**Background**

Small jewellery, watch-case and badge workshops still glue and set rhinestones by hand. They need a floor-standing, six-head automatic rhinestone setting machine, bought from a catalogue and looked after by its own operator. The maker is a sheet-metal and machine-building shop that will build 150 a year.

**Goals**

- Glue and set six stones at a time, at least 12,000 an hour on level parts, eight hours a day.
- Take round stones of 0.8 to 3 mm. Hold at least 3,000, and let the operator exchange the whole stock within a minute.
- Set each stone within 0.3 mm of its taught seat, pressing with no more than 4 N, on parts that differ by 2 mm in height.
- Reach seats that lean up to 25° forwards or backwards, over a field of at least 400 × 130 mm. Parts and their holder weigh up to 5 kg.
- Let a standing operator load parts by hand 800 to 1,000 mm above the floor, with room in front for a work tray of 550 × 300 × 80 mm.

**Constraints**

- At most 1,200 mm wide, 950 mm deep and 1,650 mm high, controls and feet included; at most 400 kg, for upper floors.
- Supply: 220 V single phase, 1,800 W at most, and shop air at 6 bar.
- Glue comes in 10 ml Luer-lock syringes with a 19 mm barrel, and is driven at up to 4 bar.
- Dry workshop, 10 to 35 °C, with loose stones and glue about. Electrical equipment to IEC 60204-1, with an emergency stop and a mains isolator.
- Parts and labour: no more than €7,500 a machine. Tooling for the whole product: no more than €4,000.
- The maker's largest milling machine covers 1,100 × 850 mm in one clamping.

The designer's answer:

**Six stones in 1.8 seconds**

12,000 stones an hour in sixes is one stroke every 1.8 s. A stroke glues six seats, fetches six stones and sets them. The longest fetch, from the front of the field to the last row of stones, comes to about 350 mm each way in the layout below. That run sets the speed of the fore-and-aft axis, Y.

**Move the tools, keep the stones still**

Either the table runs under a fixed bridge, or a gantry runs over a fixed table. A table 370 mm deep with 360 mm of travel would fit the permitted depth. But the stones lie loose in conical pockets with 45° walls, which hold them sideways to about 1 g, and this axis brakes at up to 3 g. So the table stands still and the gantry moves.

The electrics could stand in a cabinet beside the frame. It would need about 200 mm, taking the width from 1,037 to 1,237 mm, so they go into the right pedestal. The middle stays open for the operator's feet and a shelf.

**A gantry pushed from one side**

A 400 W servo turns a 16 mm ball screw of lead 20: 1,000 mm/s at 3,000 rpm. Its force is 1.27 × 2,000π / 20 × 0.9 = 359 N rated and 1,077 N peak. I estimate 37 kg to accelerate, counting chains, leads and turning parts. That gives 29 m/s² and a stop in 17 mm, inside the 20 mm between limit switch and buffer. That leaves the controls 3 ms to react; whether the urethane buffer can take the excess, at worst 18.5 J at full speed, isn't shown and has to be worked out. Lead 10 would halve the speed and add about 0.65 s to the longest stroke, which breaks the 1.8 s.

Two screws would drive the gantry squarely, but would need a second screw, servo and drive. With one screw on the right, 26 kg at 29 m/s² acts about 0.5 m away: 375 N m of yaw. Two blocks 85 mm apart on each rail take it with 375 / (2 × 0.085) = 2.2 kN each, against a dynamic rating of about 18 kN for size 20 blocks. Two dowels in each foot keep the bridge square.

The bridge is solid aluminium, 50 × 80 mm, on rails 745 mm apart. The 11 kg of carriage and head bend it 0.05 mm at full acceleration, taken as a simple beam.

X uses the same motor, bracket, bearings and buffers with lead 10: 718 N and 500 mm/s. Z has a 200 W motor and a 12 mm screw of lead 10: 362 N and 300 mm/s. Its 1.3 N m brake holds about 800 N, against 35 N of head.

**One milled datum**

Bolted posts could be shimmed on every machine, but that costs fitting hours. Instead a 15 mm steel plate is welded to 100 × 50 × 4 mm tubes and stress-relieved. The seats for six posts and the stone carrier are then milled in one clamping. At 1,000 × 785 mm the bed fits the machine. The posts carry two aluminium beams, machined on both faces.

**Glue beside each nozzle**

A separate gluing station would need a second gantry or a second pass. I put six syringes between and beside six nozzles, all at 60 mm pitch and offset by 30 mm. Two 16 mm air cylinders lower the glue bank by 20 mm, so that the needles go from 10 mm above the nozzle tips to 10 mm below. Full down or full up is all they need, so a servo would be wasted money.

**A nozzle that gives**

Each stainless spindle slides 3 mm in a bronze bush, against a spring of 0.36 N/mm compressed by 5 to 8 mm: 1.8 to 2.9 N. The spindle and what hangs on it add about 0.5 N. Grooves milled into the head plate set the pitch. A brass tip with a conical mouth centres small stones; a 3 mm stone's flat table is wider than the mouth, so only its pocket centres it. At 0.9 bar of suction, the 0.7 mm mouth pulls with 0.035 N, over a hundred times the weight of a 3 mm stone.

**Tilting 5 kg**

The tilt axis lies at 888 mm, within the thickness of the bed plate, so a motor in line with it would cut the plate away. The motor sits 55.2 mm lower, in the bed's right arm, and drives by a 20 to 60 tooth belt. With the whole 5 kg at the edge of the field, 49 N × 67 mm = 3.3 N m, against 3.6 rated, 5.4 peak and 6 held by the brake. Work goes to 30° each way, and buffers stop the cradle at 33°.

**Stones by the carrier**

Twelve acetal trays hold 14 × 21 stones each: 3,528. Six have pockets for 1.6 to 3 mm, six for 0.8 to 1.5 mm. All lie in one carrier, which lifts off two dowels by finger slots while a filled one waits.

**What 150 a year allows**

Casting patterns and moulds would eat the tooling money. Frame and bed are mostly sawn tube; covers are laser-cut and folded; most moving parts are milled from aluminium plate, with jigs for repeated holes. Spindles, tips and trunnions are turned. Rails, screws, bearings, motors, drives, valves and syringes are bought.

**Leads, air and stopping**

Sixteen air tubes through two cable chains would make both chains wide. The valves ride on the carriage, so only two 6 mm tubes pass. The chains bend at radius 100 on Y and 75 on X. The stop button makes the drives brake at once; 0.3 s later a safety relay removes their torque and the Z and tilt brakes fall in.

**Building and servicing it**

Frame, bed and housings are welded and coated. The electrical plates are wired on the bench and enter through the door openings. The bed follows, with its cradle; then posts, beams, Y, bridge, X, Z and the head. The housings slide under shoulder screws and lock from behind. Between them a hand could reach the gantry through an opening of 670 × 555 mm, so a 1.5 mm steel sheet is screwed over the back last. It lies on the housings, the roof's flange and the bed's edge, and the gantry stops 20 mm short of it. Doors lift off. With the cradle lifted out, the right side plate slides off its trunnion for a new belt.

**Check against the brief**

- Rate: to be tested. Worst stroke: 0.76 s of Y, 0.32 of Z, 0.30 of glue lift, 0.08 of X and 0.15 of dwell make 1.6 s.
- Eight-hour duty: to be tested. The Y motor has room: four ramps of 0.034 s at 1,077 N in 1.8 s give a root mean square of 296 N, against 359 rated.
- Stones: 0.8 to 3 mm and 3,528 held, met. Exchange within a minute: to be tested. With one carrier the operator would have to refill its trays first, so a second one with twelve trays comes in the box with each machine, and counts towards the €7,500. The exchange is then two lifts of about 2.5 kg, which I put at 10 s each.
- Accuracy: to be tested. The tip hangs 40 mm below a bush 30 mm long, so 0.07 mm of play can move it by 0.07 × (40 / 30 + 1 / 2) = 0.13 mm; the grooves add 0.05, before screw error. A large stone also keeps its pick-up error, so play alone can take 2 × 0.13 = 0.26 mm; wider-mouthed tips that centre it must be added.
- Pressing force: met at rest, 3.4 N at the end of the float; the blow of the 50 g spindle on landing isn't shown, and a safe landing speed must be worked out. Height difference: met for setting, with 3 mm of float; missed for gluing, since the needles don't give: a drop that bridges 2 mm is wider than a 0.8 mm stone. Before release each syringe holder must be sprung on the glue bar, with at least 2 mm of travel, and take needles with a notched mouth, because the part would shut a flat one; the needle's force, play and drop are to be tested.
- Lean, field and load: met, at 30°, with 480 × 130 mm in reach of both needles and nozzles, and 5 kg centred up to 70 mm from the tilt axis. Six millimetres or more of Z remain below the field's low edge.
- Loading height: met, 906 mm level. Work tray: met; the shelf is 640 × 360 mm with 105 mm above it.
- Size: met, 1,037 × 847 × 1,472 mm over feet, knobs and screws, which leaves 103 mm of depth for the front guard. Mass: met on an estimate of 350 kg.
- Power: met, with all motors at their rating: 1,000 W / 0.8 for the servos and 150 W / 0.85 for the 24 V supply make about 1,430 W. Short peaks, when two axes accelerate together, are to be tested. Air at 6 bar: met, the machine runs on 5. Syringes: the 19 mm barrel fits its 19.3 mm ring, but the glue regulator goes up to 6 bar and must be replaced by one limited to 4.
- IEC 60204-1: to be tested on each machine. Stop and isolator are fitted.
- Loose stones, glue and 10 to 35 °C: to be tested. The guide blocks have wipers, and the cabinet's fan a filter.
- Milling machine: met, the bed is 1,000 × 785 mm.
- Tooling and cost: not costed; both must be priced before release, with the parts still missing from the model. The single Y screw, shared X and Y parts, air-driven glue lift, and the absence of castings serve them.

Weak spots: the front is open, with no guard or light curtain, and the screws run bare; this needs a risk assessment before sale. Before release a clear guard, interlocked with the stop circuit, must close the front up to the roof. The guard has to bow out, because at the front end of Y the glue tubes come 28 mm and the Z motor's cover 31 mm past the housings' outline; reach from the shelf below has to be worked out, and opening the guard costs loading time. The model still lacks the front guard, the sprung syringe holders with notched needles, the second carrier with its trays, the wider-mouthed tips, the 4 bar glue regulator and the Y switch named below. Over the trays only the controller keeps the tips up, because Z must reach lower at the fixture. A wrong move would drive them into the stones, so a switch on Y that blocks low Z there has to be added. Needles are levelled by hand after each syringe change. With one stone size, half the trays run out in under nine minutes.

design.py (build123d, millimetres) builds the pieces and their assembly, and ends with product, the parts list, where each made piece names the folder of its shop programs. Its other words: bodies: what moves as one, the first standing still; joins: how the copies of a body hold; joints: a tree, each at 0 in the pose drawn; after: joints that move first; stops: copies that meet at the end of a range; couples: gears, screws, belts and cables; springs: their two ends; cables: drawn only; order: each copy with the way it comes from, and how far; show: about six seconds of the product at work; yearly: how many are made in a year; spec: the ratings, loads, sizes and flows of such a product; drives: what moves each axis; tools: tool points with their payload; unit: two parts of one bought reducer or screw; tolerances: datums, sizes and fits that matter, by piece. Part 1 of 5:

FILE: design.py
"""Six-head rhinestone setting machine: a gantry with six glue syringes and six vacuum nozzles over a tilting fixture."""
import math
from collections import defaultdict
from contextlib import contextmanager

from build123d import *


# ================================================================ sizes
# The front face is y = 0, and x = 0 is the middle of the width.
WIDTH, DEPTH, HEIGHT = 1000, 785, 1470
SIDE = WIDTH / 2
SHEET, BEND_R = 1.5, 1.5
RAW_EDGE = 0.3  # cut edges of sheet, plate and tube that a hand meets are broken by this much before coating

# ---- Base frame
FRAME_LOW, FRAME_TOP = 110, 780
FRAME_H = FRAME_TOP - FRAME_LOW
TUBE, WIDE_TUBE, TUBE_R = 50, 110, 4
TUBE_WALL = 3
PEDESTAL_W, PEDESTAL_T = 250, 3
PEDESTAL_CAP = TUBE - 2 * PEDESTAL_T
BAY_LEFT, BAY_RIGHT = -SIDE + WIDE_TUBE, SIDE - PEDESTAL_W
BAY_W = BAY_RIGHT - BAY_LEFT
RAIL_L, POST_L = DEPTH - 2 * TUBE, FRAME_H - 2 * TUBE
OPENING_W = (DEPTH - 3 * TUBE) / 2
REAR_RAIL_L = WIDTH - WIDE_TUBE - TUBE
FOOT_RAIL_Y, TOP_RAIL_Y, KNEE_RAIL_Y = 170, 257, 340
KNEE_Y, KNEE_FLANGE = KNEE_RAIL_Y + TUBE / 2 - SHEET, 32
SHELF_Z, SHELF_LIP, SHELF_RETURN, SHELF_UPSTAND, SHELF_RAIL_Z = 625, 48, 18, 25, 647
SHELF_T = 2
FEET = [(x, y) for x in (-SIDE + 28, SIDE - TUBE / 2) for y in (TUBE / 2, DEPTH - TUBE / 2)]
FOOT_D, FOOT_H, FOOT_STUD = 90, 36, 150
FOOT_PLATE, PAD, PAD_T = 44, 60, 15
BED_BOLTS = [(BAY_LEFT + PAD / 2, KNEE_RAIL_Y + (TUBE + PAD) / 2), (BAY_LEFT + PAD / 2, DEPTH - TUBE - PAD / 2),
             (BAY_RIGHT + TUBE + PAD / 2, DEPTH - TUBE - PAD / 2), (SIDE - TUBE - PAD / 2, 95)]

# ---- Doors, rear panel and pendant holder
DOOR_GAP, DOOR_T, DOOR_DEEP = 2.5, 1.2, 20
DOOR_W, DOOR_H = OPENING_W - 2 * DOOR_GAP, POST_L - 2 * DOOR_GAP
DOOR_Z = (FRAME_LOW + FRAME_TOP) / 2
DOOR_Y = (TUBE + OPENING_W / 2, DEPTH - TUBE - OPENING_W / 2)
LOCKS = [(s * 91, 267, 0) for s in (-1, 1)]
DOOR_PINS = [(s * 100, -DOOR_H / 2, -12) for s in (-1, 1)]
DOOR_STOP = (280, 9, 3)  # a cam covers 7 of it when shut, and clears it by 2 when open
DOOR_EARTH = (0, -DOOR_H / 2, -11)
REAR_X = BAY_LEFT + REAR_RAIL_L / 2
REAR_PANEL, REAR_SCREW_X = (880, 646), (-360, 0, 360)
PENDANT_X, PENDANT_Z, PENDANT_H, PENDANT_OUT = (322, 436), 688, 90, 30
PENDANT_SCREWS = [(19, 0, z) for z in (14, 80)]

# ---- Bed: the black band
BED_TUBE, BED_WALL, BED_R, BED_T, NOSE_T = 100, 4, 5, 15, 8
BED_Z = FRAME_TOP + BED_TUBE + BED_T
BAND_RIGHT, BED_FRONT = 270, 245
MITRE_R = 0.2  # the sawn edge of a mitre is only deburred, so that the corner closes
SLEEVE = (22, 12)  # round the bed's bolts
CROSS_GAP = 10  # between the two front cross tubes, too narrow for a finger
BED_CROSS_Y = (BED_FRONT + TUBE / 2, BED_FRONT + 3 * TUBE / 2 + CROSS_GAP, 565)
CABLE_SLOTS = [((408, 670), 72, 90), ((345, 48), 90, 40), ((-290, 690), 60, 30)]
HOSE_Y, HOSE_UP, HOSE_CLIP_X, HOSE_CLIP_Y = (750, 742), 8, (-375, -55, 265), 731
SLOT_R, TRIM_T, SEAL_T, BED_EARTH, HOUSING_EARTH = 10, 2, 6, (468, 680), (468, 965)
SEAT_DEEP, SEAT_ROOM, SEAT_R = 2, 5, 6  # seats of posts and tray base, milled once the bed is welded
CHEEK_STOCK, CHEEK_RELIEF = 2, 1  # the cheeks are faced before they are welded in, and stand proud of the plate's edges
SEAT_Z = BED_Z - SEAT_DEEP

HOUSING_H, HOUSING_R, RIM = HEIGHT - BED_Z, 300, 22
LEFT_HOUSING_W, RIGHT_HOUSING_W = WIDE_TUBE, 220
WALL_FLANGE, WALL_SCREWS, WRAP_SCREW = 20, [(12, y) for y in (60, 500, 725)], (32, 13)
HOUSING_SLIDE, FOOT_SLOT, KEYHOLE, SHOULDER_H = 15, 7.5, 12, 2  # the feet slide in under shoulder screws DIN 923 M5
CLEAT, CLEAT_IN, CLEAT_SCREWS = (60, 24), 55, (-20, 20)
ROOF_Y, ROOF_DEEP = 305, 20
ROOF_W, ROOF_L = WIDTH - LEFT_HOUSING_W - RIGHT_HOUSING_W, DEPTH - ROOF_Y
ROOF_X = BAY_LEFT + ROOF_W / 2
ROOF_SCREW_Y, ROOF_SCREW_DOWN = (-200, 0, 200), 12
BACK_GUARD, BACK_LOW = (ROOF_W + 2 * RIM, HOUSING_H), 10  # it reaches so far down over the bed's edge
BACK_HOLES = [(s * (ROOF_W / 2 + 12), z) for s in (-1, 1) for z in (-240, 0, 240)]
LAMP_Y, LAMP_L, LAMP_SCREWS = -145, 600, (-250, 250)
BUTTON_X, BUTTON_Z, BUTTON_HOLE = (320, 387, 454), (1177, 1108), 22.3
PORT_AT, PORT_HOLE, PORT_SCREWS = (468, 926), (16, 9), (-14, 14)
AIR_X, GAUGE_Z, REGULATOR_Z, GAUGE_D, REGULATOR_NECK = -445, (1146, 1015), (1081, 946), 50, 33

# ---- Profile rails: width, height, screw pitch, screw, counterbore and its depth
RAIL = {20: (20, 17.5, 60, 5, 9.5, 8.5), 15: (15, 15, 60, 4, 7.5, 5.3), 12: (12, 8, 25, 3, 6, 4.5), 9: (9, 6.5, 20, 3, 6, 3.5)}
# Their blocks: width, length, height over the seat, gap under them, holes across and along, screw and its depth
BLOCK = {20: (44, 77.5, 30, 4.6, 32, 36, 5, 6), 15: (34, 61.4, 28, 4.3, 26, 26, 4, 5), 12: (27, 45.4, 13, 3, 20, 20, 3, 3.5), 9: (20, 39.9, 10, 2, 15, 16, 3, 3)}
Z_BLOCK_SINK, GLUE_BLOCK_SINK = 3, 2.5  # the screws end 0.5 short of the small blocks' floors
RAIL_LENGTH = {20: 620, 15: 580, 12: 245, 9: 70}

Y_RANGE, X_RANGE, Z_RANGE, GLUE_STROKE, FLOAT = (-431, 21), (-170, 130), (-78, 47), 20, 3
Y_RUN_OUT, X_RUN_OUT, Z_RUN_OUT = 20, 10, 5  # from limit switch to buffer; the axes stop from full speed in 17, 6 and 2
Y_LEAD, X_LEAD, Z_LEAD = 20, 10, 10

# ---- Screw drives of X and Y, measured from the motor's face along the screw
SERVO, SERVO_PILOT, SERVO_SHAFT, SERVO_SHAFT_L, SERVO_FLANGE = 60, 50, 14, 30, 8
SERVO_HOLES = [(35 * math.cos(math.radians(a)), 35 * math.sin(math.radians(a)), 0) for a in (45, 135, 225, 315)]
SERVO_L, BRAKE_SERVO_L = 92, 110
AXIS_H, BRACKET_L, BRACKET_POCKET, BRACKET_FLOOR = 32, 82, (14, 62), 10
BRACKET_SCREWS = [(x, BRACKET_FLOOR - AXIS_H, s) for x in (-14, 14) for s in (24, 44)]
PAIR = (12, 28, 16)  # two 7001
CAP, CAP_T, CAP_HOLE, CAP_NIP = 44, 8, 16, 0.5
BUFFER, BUFFER_SEAT = (27, 18, 12), 3
NUT = (28, 40, 48, 40, 38, 5)  # body, its length, flange, across flats, screw circle, screw
NUT_FLANGE = 10
NUT_HOME = BRACKET_L + CAP_T - BUFFER_SEAT + BUFFER[2]
SUPPORT_T, SUPPORT_TOP, SUPPORT_SINK = 16, 18, 30
SUPPORT_SCREWS = [(x, SUPPORT_TOP, SUPPORT_T / 2) for x in (-24, 24)]
COUPLING_D, COUPLING_AT, COUPLING_L = 32, 15, 32
LID_L, LID_SCREWS = 60, (-26.5, 26.5)
LID_AT = sum(BRACKET_POCKET) / 2

# ---- Y axis
BEAM_Y, BEAM_W, BEAM_T, BEAM_TOP = 65, 50, 30, 1060
Y_RAIL_X = (-425, 320)
DRIVE_BEAM_W, DRIVE_BEAM_AHEAD, SHOULDER, RIB_W, Y_SCREW_X, RIGHT_POST_X = 127, 15, 2, 8, 388, 357
POST_Y, POST_NECK, POST_FOOT, POST_FOOT_T, POST_R = (165, 365, 565), 40, 96, 25, 8
POST_H = BEAM_TOP - BEAM_T - SEAT_Z
POSTS = [(x, y) for x in (Y_RAIL_X[0], RIGHT_POST_X) for y in POST_Y]
POST_FOOT_SCREWS, POST_TOP_SCREWS = (-36, 36), (-17, 17)
GANTRY_Y, SADDLE_W, SADDLE_Y, SADDLE_T, Y_BLOCKS = 575, 64, (-72, 95), 12, (-35, 50)
SADDLE_Z = BEAM_TOP + BLOCK[20][2]
Y_MOTOR_FACE = BEAM_Y + RAIL_LENGTH[20]
Y_NUT_Y = Y_MOTOR_FACE - NUT_HOME - NUT[1] / 2 - Y_RANGE[1]
LUG_DOWELS = [(x, 0) for x in (0, 26)]
LUG_SCREWS = [(x, y) for x, _ in LUG_DOWELS for y in (-12, 12)]
LUG_T = 18

# ---- X axis
BRIDGE_Y, BRIDGE_W, BRIDGE_H, BRIDGE_FOOT, BRIDGE_FOOT_T = GANTRY_Y + 45, 50, 80, 25, 25
BRIDGE_Z = SADDLE_Z + SADDLE_T + BRIDGE_H / 2
BRIDGE_SCREWS = [(x, y) for x in (-12, 12) for y in (9, 41)]
BRIDGE_DOWEL_Y = (7, 43)  # two in each foot keep the gantry square
X_RAIL_START, X_RAIL_Z = -385, (-20, 20)
HEAD_X, X_BLOCKS = -35, (-32, 32)
X_MOTOR_FACE = HEAD_X + X_RANGE[1] + NUT[1] / 2 + NUT_HOME
CARRIAGE_Y = BRIDGE_Y - BLOCK[15][2]
CARRIAGE_W, CARRIAGE_T, CARRIAGE_Z, CARRIAGE_FLOOR, CHANNEL_W = 110, 40, (-147, 98), 12, 50
YOKE_Z = (44, 74)
YOKE_SCREWS = [(x, z) for x in (-12, 12) for z in (51, 67)]

# ---- Z axis
Z_RAIL_X, Z_SCREW_Y = (-34, 34), -30
Z_MOUNT_L, Z_POCKET, Z_FLOOR, Z_EAR, Z_EAR_T = 74, (12, 56), 10, 52, 14
Z_MOUNT_SCREWS = [(x, y) for x in (-43, 43) for y in (-21, 1)]
Z_COVER_H, Z_COVER_SCREWS = 176, [(0, s) for s in (22, 46)]
Z_PAIR = (8, 22, 14)  # two 708
Z_CAP, Z_CAP_T, Z_CAP_HOLE = 34, 7, 12.5
Z_BUFFER, Z_BUFFER_SEAT = (22, 14, 12), 2
Z_NUT = (24, 30, 40, 30, 32, 4)
Z_NUT_HOME = Z_MOUNT_L + Z_CAP_T - Z_BUFFER_SEAT + Z_BUFFER[2]
Z_NUT_AT = Z_NUT_HOME + Z_RANGE[1] + Z_NUT[1]
Z_STOP_AT = Z_NUT_AT + NUT_FLANGE - Z_RANGE[0]
Z_MOTOR_FACE = BRIDGE_Z + CARRIAGE_Z[1] + Z_MOUNT_L
Z_NUT_SCREWS, Z_NUT_SCREW_UP = (-14, 14), 23

# ---- Head; heights count from the nozzle tips
TIP_Z, HEADS, PITCH = 935, 6, 60
NOZZLE_X = [-165 + PITCH * k for k in range(HEADS)]
SYRINGE_X = [x + PITCH / 2 for x in NOZZLE_X]
HEAD_Y = CARRIAGE_Y - CARRIAGE_T - BLOCK[12][2]
HEAD_T, HEAD_SPAN, HEAD_STEM, HEAD_HEIGHTS, Z_BLOCKS = 10, (-178, 150), 100, (50, 150, 242), (171, 221)
ROW_Y = -46
NOZZLE_BLOCK, NOZZLE_SCREW_Z, BUSH = 20, (5, 15), (8, 12, 30)
NOZZLE_GROOVE, HOLDER_GROOVE, GROOVE_PLAY, GROOVE_R = 2, 1.5, 0.08, 3.5  # the grooves set the tools' pitch
GROOVE_BAND, SHANK_BAND = 0.03, 0.02  # plus or minus, on each wall
TIP_L, SPINDLE_L, SPINDLE_FLANGE, SPRING_L = 12, 66, 18, 10
GLUE_BAR_Z, GLUE_BAR_H, GLUE_BAR_T, GLUE_RAIL_Z = 118, 40, 8, 76
GLUE_BAR_Y = -HEAD_T - BLOCK[9][2]
LIFT_X = (NOZZLE_X[1], NOZZLE_X[5])
LIFT_Y, LIFT_BRACKET_T, LIFT_STEP, LIFT_SCREWS = GLUE_BAR_Y - GLUE_BAR_T / 2, 8, 4.5, (-9, 9)
HOLDER_Z, HOLDER_H, HOLDER_W, HOLDER_LEDGE, HOLDER_RING, HOLDER_WEB, HOLDER_FRONT, HOLDER_SCREW_Z = 58, 76, 26, 6, 10, 8, 15, (46, 59)
HOLDER_BACK = GLUE_BAR_Y - GLUE_BAR_T + HOLDER_GROOVE - ROW_Y
BARREL_D, BARREL_L, NEEDLE_Z, NEEDLE_D, NEEDLE_L = 19, 78, 10, 0.72, 38  # 10 ml syringe with a 22 G needle
BARREL_SLIDE, GUIDE_SEAT, NEEDLE_FREE = 2, 14, 8
BARREL_Z = HOLDER_Z + HOLDER_LEDGE + BARREL_SLIDE

# ---- Valves, sensors and chains
VALVE_PLATE_Z, VALVE_PLATE_H, VALVE_PLATE_W, VALVE_PLATE_T = 76, 85, 244, 3
VALVE_PLATE_SCREWS = [(x, 10) for x in (-32, 32)]
ISLAND_X, ISLAND_Z, ISLAND_SCREWS = (-78, 78), 63, (-28, 28)
HEAD_BOX_AT, BRIDGE_BOX_AT, BED_BOX_AT, BOX_SCREWS = (88, 18), (220, 25), (300, 640), [(x, 8, 20) for x in (-25, 25)]
FLAG_HOLES, FLAG_FOOT, FLAG_BLADE, FLAG_W, FLAG_GAP, SENSOR_T = (20, 28), 33, 63, 24, 2, 8
Y_FLAG_Y, Z_FLAG = 8, sum(Z_BLOCKS) / 2


def switches(flag, travel, run_out, home):
    """Limit, home and limit. The flag's edge trips a limit, and the flag covers it until the nut is on its buffer."""
    return [flag + travel[0] + run_out - FLAG_W / 2, flag + home, flag + travel[1] - run_out + FLAG_W / 2]


Y_SENSORS = switches(GANTRY_Y + Y_FLAG_Y, Y_RANGE, Y_RUN_OUT, -20)
X_SENSORS = switches(HEAD_X, X_RANGE, X_RUN_OUT, -140)
Z_SENSORS = switches(TIP_Z + Z_FLAG, Z_RANGE, Z_RUN_OUT, 25)
CHAIN_W, CHAIN_H, CHAIN_BAND, CHAIN_LINK, CHAIN_LUG, CHAIN_SCREW = 50, 25, 8, 35, 16, 21
Y_CHAIN_AT, Y_CHAIN = (450, 440), (50, 260, 100)  # lower run, upper run, radius
X_CHAIN_X, X_CHAIN = 180, (125, 285, 75)
CHAIN_PLATE_T = 3
# The head's tubes bow forward in loops, whose crowns lie so far ahead of the tool row, under their port, and to the right
VACUUM_LOOP, GLUE_LOOP, LIFT_LOOPS = (65, 50, 0), (85, 60, 0), ((40, 35, 30), (25, 5, -25), (30, 55, 0), (0, 0, 35))
# The reed switches' leads are clipped to the head plate's back, and hang from there in a U
REED_LEAD, REED_LOOP, REED_BEND, LEAD_CLIP, LEAD_CLIP_BORES, LEAD_CLIP_UP = 2.5, 80, 25, (124, 125), (20, 15), 4

# ---- Tilting fixture and stone trays
TABLE_X, TILT_Y, TILT_Z, TILT_NOW = -105, 160, 888, 7
TILT_STOP = 33  # each way from level; work goes to 30
FIXTURE = (510, 155, 8)  # a blank: nests are routed into it for each product
CRADLE_L, CRADLE_T, CRADLE_SPINE, CRADLE_ARM, CRADLE_REACH = 500, 20, 50, 24, 70
FIXTURE_SCREWS = [(x, y) for x in (-238, 238) for y in (-58, 58)]
FIXTURE_DOWELS = [(-238, -38), (238, -38)]
SIDE_PLATE_T, SIDE_PLATE_Y, SIDE_PLATE_Z, SIDE_BOSS = 12, (-102, 80), (-88, 4), (36, 27)
SIDE_SCREWS = [(-73, -21), (-73, -45), (-73, -69), (55, -21), (55, -69)]
SIDE_DOWELS = [(-55, -21), (41, -21)]
STOP_PIN, TILT_BUFFER, STOP_Y = (8, 45), (14, 8.1, 12), 22
STOP_DOWN = (CRADLE_T / 2 + TILT_BUFFER[0] / 2 + STOP_Y * math.sin(math.radians(TILT_STOP))) / math.cos(math.radians(TILT_STOP))
STOP_PINS = [(y, -STOP_DOWN) for y in (-STOP_Y, STOP_Y)]
TILT_BEARING, TRUNNION_SEAT, TRUNNION_COLLAR, TRUNNION_PIN, FLAT_DEEP = (12, 28, 8), 28, 16, 14, 1  # 6001
TRUNNION_PLUG, END_PLAY = 14, 0.6
BELT_C, BELT_W, BELT_X, PULLEY_TEETH, PULLEY_D, PULLEY_BORE = 55.2, 20, 243, (60, 20), (56.5, 18.3), 14  # HTD 237-3M
HUB_D, HUB_L = 24, 12  # of the motor's pulley
STEPPER, STEPPER_L, STEPPER_HOLE, STEPPER_SHAFT, STEPPER_FLAT = 57, 128, 47.14 / 2, 8, 3.5  # NEMA 23 with brake
GUARD_HALF, GUARD_DEEP, GUARD_FOOT, GUARD_TOP, GUARD_LOW = 34, 32, 52, 32, -82
GUARD_SCREWS, SKIRT_SCREWS = [(y, -45) for y in (-44, 44)], [(y, -62) for y in (-20, 20)]
TRAY, TRAY_R, TRAY_ROWS, TRAY_SINK, TRAY_PLAY = (56, 92, 8), 5, (-50, 50), 4, 0.3
TRAY_RIM, RIM_H, GUTTER, GUTTER_DEEP = 2.5, 2, 10, 6
POCKETS, POCKET_PITCH, POCKET_Y = (14, 21), 3.5, 5
GREEN_POCKET, GREY_POCKET = 3, 1.5  # for stones of 1.6 to 3, and of 0.8 to 1.5
TRAY_DOWEL, TRAY_DOWEL_UP, TRAY_DOWEL_Y = (3, 8), 2, (POCKET_Y - 32, POCKET_Y + 32)  # ISO 2338
SLIP_HOLE, SLIP_SLOT, SLIP_SLOT_L, SLIP_DEEP = 0.03, 0.05, 2, 2.5  # trays and carrier lift off their dowels by a reamed hole and a slot
SLIP_CORE = (2.8, 3)  # a tray's hole is drilled deeper than it is reamed
TRAY_BASE, TRAY_BASE_Y = (430, 202, 12), 351
GRIP_X, GRIP, PUSH_HOLE = 199, (20, 80), 20
BASE_DOWEL, BASE_DOWEL_L, BASE_DOWELS = 8, 16, [(x, -45 - GRIP[1] / 2) for x in (-GRIP_X, GRIP_X)]
PURGE_BAR, PURGE_SCREWS = (400, 28, 14), [(x, 0) for x in (-185, 185)]
REAR_PLATE, REAR_PLATE_Y, REAR_PLATE_SCREWS = (540, 130, 12), 577, [(x, y) for x in (-250, 250) for y in (-50, 50)]
TOOL_ROW_Y = HEAD_Y + ROW_Y

# ---- Cabinet
PARTITION_X, STANDOFF_L, PANEL = BAY_RIGHT + TUBE, 10, (290, 530, 2)
PANEL_SCREWS = [(u, v) for u in (-135, 135) for v in (-255, 255)]
DRIVE_U, STEPPER_U, DRIVE_V = (-100, -45, 10), 75, 160
HAT_RAIL_V, HAT_RAIL_L, HAT_RAIL_SCREWS = -75, 250, (-118, 118)
TERMINAL_U, BREAKER_U, CONTACTOR_U, RELAY_U = -80, -25, 30, 85
FILTER_AT, SUPPLY_AT, EARTH_AT = (-90, -205), (35, -202), (-125, -150)
CONTROLLER_V, BOARD_V, DUCT_V = 140, -150, 25
BOARD, BOARD_HOLES = (150, 90, 1.6), [(x, y) for x in (-70, 70) for y in (-40, 40)]
BOARD_INLET, BOARD_INPUT, BOARD_OUTPUT = (-56, -38), (8, 33), (8, -30)
FAN_AT, FAN_HOLES = (378, 545), [(x, y) for x in (-52.5, 52.5) for y in (-52.5, 52.5)]
GLAND_AT, HOSE_AT, PARTITION_HOLE, FRAME_EARTH = (400, 690), (-340, 690), (576, 719), (480, 170)
PARTITION_SLOT = (30, 14, 6)
EYE_T, EYE_L, EYE_BARREL, LOCK_WASHER_T = 0.8, 16, 5.6, 0.6
AIR_UNIT_AT, AIR_UNIT_SCREWS = (-220, 520), (-45, 45)

# ---- Metric screws: pitch, clearance hole, counterbore and its depth, head, key
METRIC = {3: (0.5, 3.4, 6.5, 3.5, 5.5, 2.5), 4: (0.7, 4.5, 8, 4.5, 7, 3), 5: (0.8, 5.5, 10, 5.5, 8.5, 4),
          6: (1, 6.6, 11, 6.5, 10, 5), 8: (1.25, 9, 15, 8.5, 13, 6), 10: (1.5, 11, 18, 10.5, 16, 8)}
BUTTON_HEAD = {3: (5.7, 1.65, 2), 4: (7.6, 2.2, 2.5), 5: (9.5, 2.75, 3), 6: (10.5, 3.3, 4)}
LEAD_IN, CLINCH_HOLE, RIVET_NUT_HOLE = 0.5, 5.4, 7  # for M4 clinch nuts and M5 rivet nuts
DRILL_POINT = 118

UP, DOWN, LEFT, RIGHT, FRONT, BACK = (0, 0, 1), (0, 0, -1), (-1, 0, 0), (1, 0, 0), (0, -1, 0), (0, 1, 0)
ORIGIN = [(0, 0, 0)]
ON_BASE, UNDER_TOP = (Align.CENTER, Align.CENTER, Align.MIN), (Align.CENTER, Align.CENTER, Align.MAX)


# ================================================================ features
def pm(size):
    """Half of a size to each side."""
    return (-size / 2, size / 2)


def facing(points, way):
    return [Plane(point, z_dir=way).location for point in points]


def block(x, y, z, mode=Mode.ADD):
    """A box between two limits along each axis."""
    with Locations((min(x), min(y), min(z))):
        Box(max(x) - min(x), max(y) - min(y), max(z) - min(z), align=Align.MIN, mode=mode)


def boss(points, way, d, length):
    with Locations(*facing(points, way)):
        Cylinder(d / 2, length, align=ON_BASE)


def drill(points, way, d, depth):
    """Holes into the face that looks along way."""
    with Locations(*facing(points, way)):
        Cylinder(d / 2, depth, align=UNDER_TOP, mode=Mode.SUBTRACT)


def tap(points, way, m, depth):
    """Blind threads, with the core hole three pitches deeper."""
    pitch = METRIC[m][0]
    drill(points, way, m, depth)
    drill(points, way, round(m - pitch, 1), depth + 3 * pitch)


def counterbore(points, way, m, through, sink=None):
    drill(points, way, METRIC[m][1], through)
    drill(points, way, METRIC[m][2], sink or METRIC[m][3])


def countersink(points, way, d, across):
    with Locations(*facing(points, way)):
        Cone(d / 2, across / 2, (across - d) / 2, align=UNDER_TOP, mode=Mode.SUBTRACT)


def seat(points, way, d, depth):
    """A bore that fits, with its lead-in."""
    drill(points, way, d, depth)
    countersink(points, way, d, d + 2 * LEAD_IN)


def drill_point(d):
    return d / 2 / math.tan(math.radians(DRILL_POINT / 2))


def funnel(top, d, depth):
    """A hole down the z axis that ends in the drill's cone."""
    drill([(0, 0, top)], UP, d, depth)
    with Locations((0, 0, top - depth)):
        Cone(0, d / 2, drill_point(d), align=UNDER_TOP, mode=Mode.SUBTRACT)


def blend(before, corner, after, radius):
    """Start, middle and end of the arc that rounds a corner."""
    u, v = (before - corner).normalized(), (after - corner).normalized()
    half = math.radians(u.get_angle(v)) / 2
    leg = radius / math.tan(half)
    return corner + u * leg, corner + (u + v).normalized() * (radius / math.sin(half) - radius), corner + v * leg


def outline(corners, mode=Mode.ADD):
    """A face from corners (x, y) or (x, y, radius)."""
    points = [Vector(c[0], c[1]) for c in corners]
    arcs = [blend(points[k - 1], p, points[(k + 1) % len(points)], c[2]) if c[2:] else (p, None, p) for k, (p, c) in enumerate(zip(points, corners))]
    edges = []
    for arc, following in zip(arcs, arcs[1:] + arcs[:1]):
        if arc[1] is not None:
            edges.append(Edge.make_three_point_arc(*arc))
        if (following[0] - arc[2]).length > 1e-6:
            edges.append(Edge.make_line(arc[2], following[0]))
    face = Face(Wire(edges))
    add(face if face.normal_at().Z > 0 else -face, mode=mode)


def folded(path, t, radius):
    """The section of a sheet with square bends; the metal lies left of the path. A third number is a bend's own inner radius."""
    points = [Vector(p[0], p[1]) for p in path]
    lefts = [Vector(a.Y - b.Y, b.X - a.X).normalized() * t for a, b in zip(points, points[1:])]
    near, far = [path[0]], [tuple(points[0] + lefts[0])[:2]]
    for k in range(1, len(path) - 1):
        r = path[k][2] if path[k][2:] else radius
        turns_left = lefts[k - 1].cross(lefts[k]).Z > 0
        inner = points[k] + lefts[k - 1] + lefts[k]
        near.append((*path[k][:2], r + t if turns_left else r))
        far.append((inner.X, inner.Y, r if turns_left else r + t))
    outline([*near, path[-1], tuple(points[-1] + lefts[-1])[:2], *far[::-1]])


def turned(profile):
    """The half section of a round piece about z, from (diameter, z) corners."""
    outline([(d / 2, z) for d, z in profile])


def dressed(blank, *ways):
    """Breaks the cut edges of the outermost faces that look along each way."""
    with BuildPart() as p:
        add(blank)
        for way in (Axis((0, 0, 0), way) for way in ways):
            edges = [edge for face in p.faces().filter_by(way).group_by(way)[-1] for edge in face.edges() if not edge.is_closed]
            bends = [face for face in p.faces().filter_by(GeomType.CYLINDER) if abs(face.axis_of_rotation.direction.dot(way.direction)) < 0.5]
            chamfer([edge for edge in edges if not any(edge in bend.edges() for bend in bends)], RAW_EDGE)
    return p.part


def at_height(points, z):
    return [(x, y, z) for x, y in points]


def rail_holes(size):
    length, pitch = RAIL_LENGTH[size], RAIL[size][2]
    count = int((length - 10) // pitch) + 1
    return [length / 2 + pitch * (k - (count - 1) / 2) for k in range(count)]


def block_holes(size):
    return [(across, along) for across in pm(BLOCK[size][4]) for along in pm(BLOCK[size][5])]


def nut_holes(nut):
    """The screws of a ball nut: at 45 degrees on the large one, 30 on the small."""
    turn = math.radians(45 if nut is NUT else 30)
    return [(sx * nut[4] / 2 * math.cos(turn), sy * nut[4] / 2 * math.sin(turn)) for sx in (-1, 1) for sy in (-1, 1)]


def square(half):
    return [(x, y) for x in (-half, half) for y in (-half, half)]


def support_at(travel):
    """Where the end support of a screw begins."""
    return NUT_HOME + NUT[1] + NUT_FLANGE + travel[1] - travel[0] + BUFFER[2] - BUFFER_SEAT


def wall_screws(hand):
    """The shoulder screws under one housing's wall and front, from its outer front corner; hand is 1 on the right."""
    width = RIGHT_HOUSING_W if hand > 0 else LEFT_HOUSING_W
    return [(-hand * x, y) for x, y in WALL_SCREWS], [(hand * (WRAP_SCREW[0] - width), WRAP_SCREW[1])]


def cleat_screws(hand):
    """The two screws in a housing's back, from the same corner."""
    return [(x - hand * CLEAT_IN, DEPTH, CLEAT[1] / 2) for x in CLEAT_SCREWS]


def back_screws(hand):
    """The back guard's three screws in a housing's back, from the same corner."""
    return [(ROOF_X + x - hand * SIDE, DEPTH, HOUSING_H / 2 - BACK_LOW + z) for x, z in BACK_HOLES if x * hand > 0]


# ================================================================ base frame
def tube_stock(w, h, length, wall, radius):
    with BuildPart() as p:
        with BuildSketch():
            RectangleRounded(w, h, radius)
            RectangleRounded(w - 2 * wall, h - 2 * wall, radius - wall, mode=Mode.SUBTRACT)
        extrude(amount=length)
    return p.part


def box_tube(w, h, length, wall=TUBE_WALL, radius=TUBE_R):
    return dressed(tube_stock(w, h, length, wall, radius), DOWN, UP)


def make_left_leg():
    return box_tube(WIDE_TUBE, TUBE, FRAME_H)


def make_left_rail():
    return box_tube(WIDE_TUBE, TUBE, RAIL_L)


def make_left_post():
    return box_tube(WIDE_TUBE, TUBE, POST_L)


def make_corner_leg():
    return box_tube(TUBE, TUBE, FRAME_H)


def make_side_rail():
    return box_tube(TUBE, TUBE, RAIL_L)


def make_door_post():
    return box_tube(TUBE, TUBE, POST_L)


def make_cross_rail():
    return box_tube(TUBE, TUBE, BAY_W)


def make_shelf_rail():
    return box_tube(TUBE, TUBE, OPENING_W)


def make_rear_rail():
    with BuildPart() as p:
        add(box_tube(TUBE, TUBE, REAR_RAIL_L))
        drill([(TUBE / 2, 0, REAR_RAIL_L / 2 + x) for x in REAR_SCREW_X], RIGHT, RIVET_NUT_HOLE, TUBE_WALL)
    return p.part


def pendant_holes():
    return [(x + hand * u, PENDANT_Z + z) for x, hand in zip(PENDANT_X, (1, -1)) for u, _, z in PENDANT_SCREWS]


def pedestal_blank():
    """A lipped channel: the plain front of the right pedestal. Its lips shut the ends of the rails."""
    lip = TUBE
    with BuildPart() as p:
        with BuildSketch():
            folded([(lip, TUBE), (0, TUBE), (0, 0), (PEDESTAL_W, 0), (PEDESTAL_W, TUBE), (PEDESTAL_W - lip, TUBE)], PEDESTAL_T, PEDESTAL_T)
        extrude(amount=FRAME_H)
        drill([(x - BAY_RIGHT, 0, z - FRAME_LOW) for x, z in pendant_holes()], FRONT, CLINCH_HOLE, PEDESTAL_T)
    return p.part


def make_pedestal_leg():
    return dressed(pedestal_blank(), DOWN, UP)


def make_pedestal_cap():
    """It shuts the top of the pedestal leg where the bed doesn't cover it."""
    with BuildPart() as p:
        with BuildSketch():
            RectangleRounded(PEDESTAL_CAP, PEDESTAL_CAP, TUBE_R)
        extrude(amount=PEDESTAL_T)
    return p.part


def tapped_pad(size, m, corner):
    with BuildPart() as p:
        with BuildSketch():
            RectangleRounded(size, size, corner)
        extrude(amount=PAD_T)
        drill([(0, 0, PAD_T)], UP, m, PAD_T)
    return p.part


def make_foot_plate():
    return tapped_pad(FOOT_PLATE, 16, 4)


def make_bed_pad():
    return tapped_pad(PAD, 10, 4)


def make_shelf():
    back = KNEE_Y - SHELF_T
    with BuildPart() as p:
        with BuildSketch(Plane.YZ):
            folded([(back, SHELF_UPSTAND), (back, 0), (0, 0), (0, -SHELF_LIP), (SHELF_RETURN, -SHELF_LIP)], SHELF_T, SHELF_T)
        extrude(amount=BAY_W)
    return p.part


def make_knee_wall():
    with BuildPart() as p:
        with BuildSketch():
            folded([(0, KNEE_FLANGE), (0, 0), (BAY_W, 0), (BAY_W, KNEE_FLANGE)], SHEET, BEND_R)
        extrude(amount=POST_L)
        drill([(AIR_UNIT_AT[0] + x - BAY_LEFT, 0, AIR_UNIT_AT[1] - FRAME_LOW - TUBE) for x in AIR_UNIT_SCREWS], FRONT, 5, SHEET)
    return p.part


def make_partition():
    """The inner wall of the right cabinet, which carries both electrical plates."""
    with BuildPart() as p:
        with BuildSketch():
            RectangleRounded(RAIL_L, POST_L + TUBE, 5)
            with Locations(*[(y + u - DEPTH / 2, v) for y in DOOR_Y for u, v in PANEL_SCREWS]):
                Circle(7.1 / 2, mode=Mode.SUBTRACT)
            with Locations((PARTITION_HOLE[0] - DEPTH / 2, PARTITION_HOLE[1] - DOOR_Z)):
                RectangleRounded(*PARTITION_SLOT, mode=Mode.SUBTRACT)
            with Locations((FRAME_EARTH[0] - DEPTH / 2, FRAME_EARTH[1] - DOOR_Z)):
                Circle(5 / 2, mode=Mode.SUBTRACT)
        extrude(amount=SHEET)
    return p.part


def floor_blank():
    """Its front end shuts the foot of the pedestal leg, as far as the foot plate."""
    left, inner, right, front, rear = BAY_LEFT - 25, BAY_RIGHT + 25, SIDE - 44, PEDESTAL_T / 2, DEPTH - 38
    toe, heel = BAY_RIGHT + front, TUBE - front
    with BuildPart() as p:
        with BuildSketch():
            outline([(left, KNEE_RAIL_Y, 5), (inner, KNEE_RAIL_Y, 5), (inner, heel, 5), (toe, heel, 5), (toe, front, 5), (right, front, 5), (right, rear, 5), (left, rear, 5)])
            with Locations(FAN_AT):
                Circle(56, mode=Mode.SUBTRACT)
                with Locations(*FAN_HOLES):
                    Circle(METRIC[4][1] / 2, mode=Mode.SUBTRACT)
            with Locations(GLAND_AT, HOSE_AT):
                Circle(16.3 / 2, mode=Mode.SUBTRACT)
        extrude(amount=SHEET)
    return p.part


def make_cabinet_floor():
    return dressed(floor_blank(), DOWN)


def make_door_stop():
    with BuildPart() as p:
        with BuildSketch():
            RectangleRounded(DOOR_STOP[0], DOOR_STOP[1], 1.5)
        extrude(amount=DOOR_STOP[2])
    return p.part


DOOR_PIN = [(0, 0), (12, 0), (12, DOOR_GAP), (6, DOOR_GAP), (6, 7), (4, 9), (0, 9)]


def round_piece(profile):
    with BuildPart() as p:
        with BuildSketch(Plane.XZ):
            turned(profile)
        revolve(axis=Axis.Z)
    return p.part


def ring(outside, inside, length, z=0):
    return round_piece([(inside, z), (outside, z), (outside, z + length), (inside, z + length)])


def make_door_pin():
    return round_piece(DOOR_PIN)


def pan(w, h, deep, t):
    """A sheet with four flanges toward -z and relieved corners."""
    relief = BEND_R + 2 * t
    with BuildPart() as p:
        for plane, across, along in ((Plane.XZ, w, h), (Plane.YZ, h, w)):
            with BuildSketch(plane):
                folded([(across / 2, -deep), (across / 2, 0), (-across / 2, 0), (-across / 2, -deep)], t, BEND_R)
            extrude(amount=along / 2 - relief, both=True)
    return p.part


def make_door():
    """Lifts off: it stands on two pins, and two cam locks draw it against its stop."""
    with BuildPart() as p:
        add(pan(DOOR_W, DOOR_H, DOOR_DEEP, DOOR_T))
        drill(LOCKS, UP, 16.2, DOOR_T)
        drill(DOOR_PINS, FRONT, 8, DOOR_T)
        drill([DOOR_EARTH], FRONT, 5, DOOR_T)
    return p.part


def rear_screws():
    return [(x, z) for x in REAR_SCREW_X for z in pm(FRAME_H - TUBE)]


def make_rear_panel():
    with BuildPart() as p:
        with BuildSketch():
            RectangleRounded(*REAR_PANEL, 6)
            with Locations(*rear_screws()):
                Circle(6.5 / 2, mode=Mode.SUBTRACT)
            with Locations((-345, 170), (345, 170)):
                with GridLocations(0, 16, 1, 10):
                    SlotOverall(110, 6, mode=Mode.SUBTRACT)
        extrude(amount=SHEET)
    return dressed(p.part, UP)


def make_left_pendant_bracket():
    """One cheek of the holder that the teach pendant slides into, with a tab for it to stand on."""
    with BuildPart() as p:
        with BuildSketch(Plane.XY.offset(6)):
            folded([(26, 0), (0, 0), (0, -PENDANT_OUT), (11, -PENDANT_OUT)], SHEET, BEND_R)
        extrude(amount=PENDANT_H - 6)
        with BuildSketch(Plane.XZ.offset(PENDANT_OUT / 2)):
            folded([(0, 8), (0, 0), (11, 0)], SHEET, BEND_R)
        extrude(amount=PENDANT_OUT / 2 - 5, both=True)
        drill(PENDANT_SCREWS, BACK, METRIC[4][1], SHEET)
    return p.part


def mirrored(part):
    with BuildPart() as p:
        add(mirror(part, about=Plane.YZ, mode=Mode.PRIVATE))
    return p.part


def make_right_pendant_bracket():
    return mirrored(make_left_pendant_bracket())


# ================================================================ bed
def bed_threads():
    """Tapped holes of the bed plate, by screw size."""
    chain = [(Y_CHAIN_AT[0] + s * CHAIN_SCREW, Y_CHAIN_AT[1] + CHAIN_LUG / 2) for s in (-1, 1)]
    box = [(BED_BOX_AT[0] - y, BED_BOX_AT[1] + x) for x, y, _ in BOX_SCREWS]
    plates = [(TABLE_X + x, at + y) for at, holes in ((TOOL_ROW_Y, PURGE_SCREWS), (REAR_PLATE_Y, REAR_PLATE_SCREWS)) for x, y in holes]
    housings = [(hand * SIDE + x, y) for hand in (-1, 1) for holes in wall_screws(hand) for x, y in holes]
    posts = [(x, y + d) for x, y in POSTS for d in POST_FOOT_SCREWS]
    return {4: chain + box + [(x, HOSE_CLIP_Y) for x in HOSE_CLIP_X], 5: plates + housings + [BED_EARTH], 8: posts}


BED_DOWELS = [(TABLE_X + x, TRAY_BASE_Y + y) for x, y in BASE_DOWELS]


def bed_blank():
    left, right = BAY_LEFT - CHEEK_RELIEF, BAND_RIGHT + CHEEK_RELIEF
    with BuildPart() as p:
        with BuildSketch():
            outline([(-SIDE, 0, 2), (left, 0, 2), (left, BED_FRONT, 4), (right, BED_FRONT, 4), (right, 0, 2), (SIDE, 0, 2), (SIDE, DEPTH, 2), (-SIDE, DEPTH, 2)])
            for centre, w, h in CABLE_SLOTS:
                with Locations(centre):
                    RectangleRounded(w, h, SLOT_R, mode=Mode.SUBTRACT)
        extrude(amount=BED_T)
    return p.part


def make_bed_plate():
    """Its seats lie in one plane, the machine's datum. That of the tray base is open in front, to be brushed clean."""
    floor, half, back = BED_T - SEAT_DEEP, TRAY_BASE[0] / 2 + SEAT_ROOM, TRAY_BASE_Y + TRAY_BASE[1] / 2 + SEAT_ROOM
    with BuildPart() as p:
        add(bed_blank())
        with BuildSketch(Plane.XY.offset(floor)):
            with Locations(*POSTS):
                RectangleRounded(BEAM_W + 2 * SEAT_ROOM, POST_FOOT + 2 * SEAT_ROOM, SEAT_R)
            outline([(TABLE_X - half, BED_FRONT), (TABLE_X + half, BED_FRONT), (TABLE_X + half, back, SEAT_R), (TABLE_X - half, back, SEAT_R)])
        extrude(amount=SEAT_DEEP, mode=Mode.SUBTRACT)
        drill(at_height(BED_BOLTS, BED_T), UP, METRIC[10][1], BED_T)
        for m, holes in bed_threads().items():
            drill(at_height(holes, BED_T), UP, m, BED_T)
        seat(at_height(BED_DOWELS, floor), UP, BASE_DOWEL, floor)
    return dressed(p.part, DOWN)


def make_bed_cleat():
    """A housing's back is screwed to it from outside."""
    with BuildPart() as p:
        with BuildSketch():
            outline([(-CLEAT[0] / 2, 0), (CLEAT[0] / 2, 0), (CLEAT[0] / 2, CLEAT[1], 4), (-CLEAT[0] / 2, CLEAT[1], 4)])
        extrude(amount=NOSE_T)
        drill([(x, CLEAT[1] / 2, NOSE_T) for x in CLEAT_SCREWS], UP, 6, NOSE_T)
    return p.part


def mitred_tube(length, both_ends):
    """A band tube whose +x face is the long one."""
    with BuildPart() as p:
        add(tube_stock(TUBE, BED_TUBE, length, BED_WALL, BED_R))
        split(bisect_by=Plane((TUBE / 2, 0, length), z_dir=(1, 0, -1)))
        if both_ends:
            split(bisect_by=Plane((TUBE / 2, 0, 0), z_dir=(1, 0, 1)))
    return p.part


def dressed_mitres(blank):
    """Rounds the outer edge of both sawn ends."""
    with BuildPart() as p:
        add(blank)
        fillet([edge for face in p.faces() if face.inner_wires() for edge in face.outer_wire().edges()], MITRE_R)
    return p.part


def side_tube_blank():
    return mitred_tube(DEPTH - NOSE_T, False)


def rear_tube_blank():
    return mitred_tube(WIDTH, True)


def make_bed_side_tube():
    return dressed_mitres(side_tube_blank())


def make_bed_rear_tube():
    return dressed_mitres(rear_tube_blank())


def make_bed_cross_tube():
    return box_tube(TUBE, BED_TUBE, WIDTH - 2 * TUBE, BED_WALL, BED_R)


def make_bed_sleeve():
    return ring(*SLEEVE, BED_TUBE)


def band_plate(length):
    with BuildPart() as p:
        block((0, length), (0, BED_TUBE), (0, NOSE_T))
    return p.part


def make_left_nose():
    return band_plate(WIDE_TUBE)


def make_right_nose():
    return band_plate(SIDE - BAND_RIGHT)


def on_cheek(points, z):
    return [(TILT_Y - NOSE_T + u, TILT_Z - FRAME_TOP + v, z) for u, v in points]


def cheek_blank(hand):
    """The tilt motor reaches through the right one's window."""
    with BuildPart() as p:
        add(band_plate(BED_FRONT - NOSE_T))
        if hand > 0:
            with BuildSketch():
                with Locations(*on_cheek([(0, -BELT_C)], 0)):
                    RectangleRounded(STEPPER + 6, STEPPER + 8, 4)
            extrude(amount=NOSE_T, mode=Mode.SUBTRACT)
    return p.part


def cheek(hand):
    """Its face toward the bay carries a side plate."""
    face, way = (0, DOWN) if hand > 0 else (NOSE_T, UP)
    with BuildPart() as p:
        add(cheek_blank(hand))
        drill(on_cheek(SIDE_SCREWS, face), way, 6, NOSE_T)
        seat(on_cheek(SIDE_DOWELS, face), way, 6, NOSE_T)
    return p.part


def make_left_cheek():
    return cheek(-1)


def make_right_cheek():
    return cheek(1)


# ================================================================ housings
def wall_blank():
    """The outer wall of the left housing; its foot is turned in, and slotted for the shoulder screws."""
    foot, slit = RIM + 4, 2
    with BuildPart() as p:
        with BuildSketch(Plane.YZ):
            outline([(0, 0), (foot - slit, 0), (foot - slit, 5), (DEPTH - foot + slit, 5), (DEPTH - foot + slit, 0), (DEPTH, 0), (DEPTH, HOUSING_H, BEND_R + SHEET), (0, HOUSING_H, HOUSING_R)])
        extrude(amount=SHEET)
        with BuildSketch(Plane.XZ.offset(-DEPTH / 2)):
            folded([(0, 8), (0, 0), (WALL_FLANGE, 0)], SHEET, BEND_R)
        extrude(amount=DEPTH / 2 - foot, both=True)
        with BuildSketch():
            with Locations(*[(x + HOUSING_SLIDE / 2, y) for x, y in wall_screws(-1)[0]]):
                SlotCenterToCenter(HOUSING_SLIDE, FOOT_SLOT)
        extrude(amount=SHEET, mode=Mode.SUBTRACT)
    return p.part


def make_left_wall():
    return dressed(wall_blank(), LEFT)


def make_right_wall():
    return mirrored(make_left_wall())


def wrap(hand, width):
    """Front, rolled shoulder, top and back of a housing in one strip. The front's foot has a keyhole."""
    (x, y), = wall_screws(hand)[1]
    with BuildPart() as p:
        with BuildSketch(Plane.YZ.offset(-hand * width / 2)):
            folded([(DEPTH, 0), (DEPTH, HOUSING_H), (0, HOUSING_H, HOUSING_R - SHEET), (0, 0), (RIM, 0)], SHEET, BEND_R)
        extrude(amount=width / 2 - SHEET, both=True)
        with BuildSketch():
            with Locations((x - hand * HOUSING_SLIDE / 2, y)):
                SlotCenterToCenter(HOUSING_SLIDE, FOOT_SLOT)
            with Locations((x - hand * HOUSING_SLIDE, y)):
                Circle(KEYHOLE / 2)
        extrude(amount=SHEET, mode=Mode.SUBTRACT)
        drill(cleat_screws(hand), BACK, 7, SHEET)
        drill(back_screws(hand), BACK, CLINCH_HOLE, SHEET)
    return p.part


def make_left_wrap():
    with BuildPart() as p:
        add(wrap(-1, LEFT_HOUSING_W))
        drill([(AIR_X + SIDE, 0, z - BED_Z) for z in GAUGE_Z], FRONT, GAUGE_D + 0.5, SHEET)
        drill([(AIR_X + SIDE, 0, z - BED_Z) for z in REGULATOR_Z], FRONT, REGULATOR_NECK + 0.5, SHEET)
    return p.part


def make_right_wrap():
    with BuildPart() as p:
        add(wrap(1, RIGHT_HOUSING_W))
        drill([(x - SIDE, 0, z - BED_Z) for x in BUTTON_X for z in BUTTON_Z], FRONT, BUTTON_HOLE, 2 * SHEET)
        drill([(HOUSING_EARTH[0] - SIDE, DEPTH, HOUSING_EARTH[1] - BED_Z)], BACK, 5, SHEET)
        with BuildSketch(Plane.XZ):
            with Locations((PORT_AT[0] - SIDE, PORT_AT[1] - BED_Z)):
                Rectangle(*PORT_HOLE)
                with Locations(*[(x, 0) for x in PORT_SCREWS]):
                    Circle(METRIC[3][1] / 2)
        extrude(amount=-SHEET, mode=Mode.SUBTRACT)
    return p.part


def rim_blank():
    """Stiffens the open inner side of a housing, and carries the roof."""
    with BuildPart() as p:
        with BuildSketch():
            outline([(0, 0), (RIM, 0), (RIM, HOUSING_H - RIM, HOUSING_R - RIM), (DEPTH - RIM, HOUSING_H - RIM, 5), (DEPTH - RIM, 0), (DEPTH, 0),
                     (DEPTH, HOUSING_H, BEND_R + SHEET), (0, HOUSING_H, HOUSING_R)])
            with Locations(*[(ROOF_Y + ROOF_L / 2 + y, HOUSING_H - ROOF_SCREW_DOWN) for y in ROOF_SCREW_Y]):
                Circle(CLINCH_HOLE / 2, mode=Mode.SUBTRACT)
        extrude(amount=SHEET)
    return p.part


def make_housing_rim():
    return dressed(rim_blank(), DOWN, UP)


def roof_blank():
    with BuildPart() as p:
        add(pan(ROOF_W, ROOF_L, ROOF_DEEP, SHEET))
        for hand in (-1, 1):
            drill([(hand * ROOF_W / 2, y, -ROOF_SCREW_DOWN) for y in ROOF_SCREW_Y], (hand, 0, 0), 5.5, SHEET)
        drill([(x, LAMP_Y, 0) for x in LAMP_SCREWS], UP, METRIC[4][1], SHEET)
    return p.part


def make_roof():
    return dressed(roof_blank(), DOWN)


def make_back_guard():
    """Closes the back between the housings. It bears on them, on the roof's flange and on the bed's edge."""
    with BuildPart() as p:
        with BuildSketch():
            RectangleRounded(*BACK_GUARD, 6)
            with Locations(*BACK_HOLES):
                Circle(METRIC[4][1] / 2, mode=Mode.SUBTRACT)
        extrude(amount=SHEET)
    return dressed(p.part, UP)


# ================================================================ tilting fixture and trays
def side_plate(hand, crown):
    """Carries one bearing of the cradle. It lies on the cheek at z = 0; hand is 1 on the left."""
    (front, rear), (low, top), half = SIDE_PLATE_Y, SIDE_PLATE_Z, SIDE_BOSS[0]
    corners = [(front, low, 2), (rear, low, 2), (rear, top, 2), (half, top, 7), (half, crown, 4), (-half, crown, 4), (-half, top, 7), (front, top, 2)]
    with BuildPart() as p:
        with BuildSketch():
            outline([(hand * y, z, r) for y, z, r in corners])
        extrude(amount=SIDE_PLATE_T)
        seat([(0, 0, SIDE_PLATE_T)], UP, TILT_BEARING[1] - 0.02, TILT_BEARING[2])  # N7
        drill([(0, 0, SIDE_PLATE_T)], UP, 22, SIDE_PLATE_T)
        counterbore([(hand * y, z, SIDE_PLATE_T) for y, z in SIDE_SCREWS], UP, 6, SIDE_PLATE_T)
        seat([(hand * y, z, SIDE_PLATE_T) for y, z in SIDE_DOWELS], UP, 6, SIDE_PLATE_T)
    return p.part


def make_left_side_plate():
    """Its two pins stop the cradle's end arm."""
    with BuildPart() as p:
        add(side_plate(1, SIDE_BOSS[1]))
        seat(at_height(STOP_PINS, SIDE_PLATE_T), UP, STOP_PIN[0], SIDE_PLATE_T)
    return p.part

def make_right_side_plate():
    """Its slots let the motor tighten the belt, and its boss shuts the back of the guard."""
    with BuildPart() as p:
        add(side_plate(-1, GUARD_TOP + 4))
        with BuildSketch():
            with Locations((0, -BELT_C)):
                SlotCenterToCenter(3, 38.4, rotation=90)
                with Locations(*square(STEPPER_HOLE)):
                    SlotCenterToCenter(3, METRIC[4][1], rotation=90)
        extrude(amount=SIDE_PLATE_T, mode=Mode.SUBTRACT)
        drill(at_height(GUARD_SCREWS, SIDE_PLATE_T), UP, 4, SIDE_PLATE_T)
    return p.part


def make_belt_guard():
    """A hood that is lowered over belt and trunnion."""
    half, high, foot, top, low = GUARD_HALF, GUARD_DEEP, GUARD_FOOT, GUARD_TOP, GUARD_LOW
    with BuildPart() as p:
        with BuildSketch(Plane.XZ.offset(-top)):
            folded([(-foot, 0), (-half, 0), (-half, high), (half, high), (half, 0), (foot, 0)], SHEET, BEND_R)
        extrude(amount=top - low)
        with BuildSketch(Plane.YZ):
            folded([(top - 5, high), (top + 3, high), (top + 3, 1)], SHEET, BEND_R)
        extrude(amount=half - 4, both=True)
        with BuildSketch(Plane.XY.offset(high)):
            with Locations((0, low)):
                SlotCenterToCenter(-2 * low, TRUNNION_COLLAR + 2, rotation=90)
        extrude(amount=SHEET, mode=Mode.SUBTRACT)
        drill(at_height(GUARD_SCREWS, SHEET), UP, METRIC[4][1], SHEET)
        drill(at_height(SKIRT_SCREWS, high + SHEET), UP, CLINCH_HOLE, SHEET)
    return p.part


def make_guard_skirt():
    """Shuts the hood's slot and its open underside."""
    face, floor = GUARD_DEEP + SHEET, GUARD_LOW - BEND_R
    with BuildPart() as p:
        with BuildSketch(Plane.YZ):
            folded([(floor, 1), (floor, face), (-TRUNNION_COLLAR / 2 - 2, face)], SHEET, BEND_R)
        extrude(amount=GUARD_HALF + SHEET, both=True)
        drill(at_height(SKIRT_SCREWS, face + SHEET), UP, METRIC[4][1], SHEET)
    return p.part


def make_cradle():
    """A spine with three cross arms under the fixture plate."""
    end, spine, reach, arm = CRADLE_L / 2, CRADLE_SPINE / 2, CRADLE_REACH, CRADLE_ARM
    side = [(end, reach, 3), (end - arm, reach, 3), (end - arm, spine, 8), (arm / 2, spine, 8), (arm / 2, reach, 3),
            (-arm / 2, reach, 3), (-arm / 2, spine, 8), (arm - end, spine, 8), (arm - end, reach, 3), (-end, reach, 3)]
    with BuildPart() as p:
        with BuildSketch():
            outline(side + [(-x, -y, r) for x, y, r in side])
        extrude(amount=CRADLE_T / 2, both=True)
        for hand in (-1, 1):
            seat([(hand * end, 0, 0)], (hand, 0, 0), TRUNNION_PLUG, TRUNNION_SEAT + 2)
        drill([(hand * (end - TRUNNION_PIN), 0, CRADLE_T / 2) for hand in (-1, 1)], UP, 4, CRADLE_T)
        drill(at_height(FIXTURE_SCREWS, CRADLE_T / 2), UP, 5, CRADLE_T)
        seat(at_height(FIXTURE_DOWELS, CRADLE_T / 2), UP, 6, 10)
    return p.part


def trunnion_profile(span, pulley_seat):
    """From the cradle's end at z = 0 to the bearing's face at span. The idle journal is pressed in and locates the cradle.
    The drive journal floats: it takes up the welded cheeks' scatter, and its side plate slides off for a new belt."""
    d, collar, end = TRUNNION_PLUG - 0.02, TRUNNION_COLLAR, span + TILT_BEARING[2] + 1
    journal, shoulder = (TILT_BEARING[0] - 0.02, span - END_PLAY) if pulley_seat else (TILT_BEARING[0] + 0.01, span)
    step = [(collar, span - pulley_seat), (PULLEY_BORE - 0.02, span - pulley_seat), (PULLEY_BORE - 0.02, shoulder)] if pulley_seat else [(collar, shoulder)]
    return [(0, -TRUNNION_SEAT), (d - 1, -TRUNNION_SEAT), (d, 0.5 - TRUNNION_SEAT), (d, 0), (collar, 0), *step, (journal, shoulder), (journal, end - 0.5), (journal - 1, end), (0, end)]


IDLE_SPAN = TABLE_X - CRADLE_L / 2 - BAY_LEFT - SIDE_PLATE_T
DRIVE_SPAN = BAND_RIGHT - SIDE_PLATE_T - TABLE_X - CRADLE_L / 2
PULLEY_L = BELT_W + 4
IDLE_TRUNNION = trunnion_profile(IDLE_SPAN, 0)
DRIVE_TRUNNION = trunnion_profile(DRIVE_SPAN, BAND_RIGHT - SIDE_PLATE_T - BELT_X + PULLEY_L / 2)


def trunnion(profile):
    with BuildPart() as p:
        add(round_piece(profile))
        drill([(0, 10, -TRUNNION_PIN)], BACK, 4, 20)
    return p.part


def make_idle_trunnion():
    return trunnion(IDLE_TRUNNION)


def make_drive_trunnion():
    middle = BELT_X - TABLE_X - CRADLE_L / 2
    with BuildPart() as p:
        add(trunnion(DRIVE_TRUNNION))
        block(pm(20), (PULLEY_BORE / 2 - FLAT_DEEP, 10), (middle - 5, middle + 5), Mode.SUBTRACT)  # flat for the pulley's set screw
    return p.part


def make_fixture_plate():
    top = FIXTURE[2]
    with BuildPart() as p:
        with BuildSketch():
            RectangleRounded(*FIXTURE[:2], 3)
            with Locations(FIXTURE_DOWELS[0]):
                Circle(6.1 / 2, mode=Mode.SUBTRACT)
            with Locations(FIXTURE_DOWELS[1]):
                SlotCenterToCenter(2, 6.1, mode=Mode.SUBTRACT)
        extrude(amount=top)
        drill(at_height(FIXTURE_SCREWS, top), UP, METRIC[5][1], top)
        countersink(at_height(FIXTURE_SCREWS, top), UP, METRIC[5][1], 11.2)
    return p.part


def bolted_plate(size, screws):
    with BuildPart() as p:
        with BuildSketch():
            RectangleRounded(*size[:2], 4)
        extrude(amount=size[2])
        counterbore(at_height(screws, size[2]), UP, 5, size[2])
    return p.part


NESTS = [(PITCH * (k - (HEADS - 1) / 2), y) for y in TRAY_ROWS for k in range(HEADS)]
NEST_DOWELS = [(x, y + along) for x, y in NESTS for along in TRAY_DOWEL_Y]


def make_tray_base():
    """A carrier for all twelve trays. It lifts off its two dowels by the finger slots, and a filled one takes its place;
    each tray is then pushed out through the hole under it. A nest guides its tray onto two dowels, which keep it at the nozzles' pitch."""
    top = TRAY_BASE[2]
    with BuildPart() as p:
        with BuildSketch():
            RectangleRounded(*TRAY_BASE[:2], 4)
            with Locations((-GRIP_X, 0), (GRIP_X, 0)):
                SlotOverall(GRIP[1], GRIP[0], rotation=90, mode=Mode.SUBTRACT)
            with Locations(BASE_DOWELS[0]):
                Circle((BASE_DOWEL + SLIP_HOLE) / 2, mode=Mode.SUBTRACT)
            with Locations(BASE_DOWELS[1]):
                SlotCenterToCenter(SLIP_SLOT_L, BASE_DOWEL + SLIP_SLOT, mode=Mode.SUBTRACT)
        extrude(amount=top)
        with BuildSketch(Plane.XY.offset(top)):
            with Locations(*NESTS):
                RectangleRounded(TRAY[0] + TRAY_PLAY, TRAY[1] + TRAY_PLAY, TRAY_R)
        extrude(amount=-TRAY_SINK, mode=Mode.SUBTRACT)
        chamfer(p.edges(Select.LAST).group_by(Axis.Z)[-1], LEAD_IN)
        drill(at_height(NESTS, top), UP, PUSH_HOLE, top)
        seat(at_height(NEST_DOWELS, top - TRAY_SINK), UP, TRAY_DOWEL[0], top - TRAY_SINK)
    return p.part
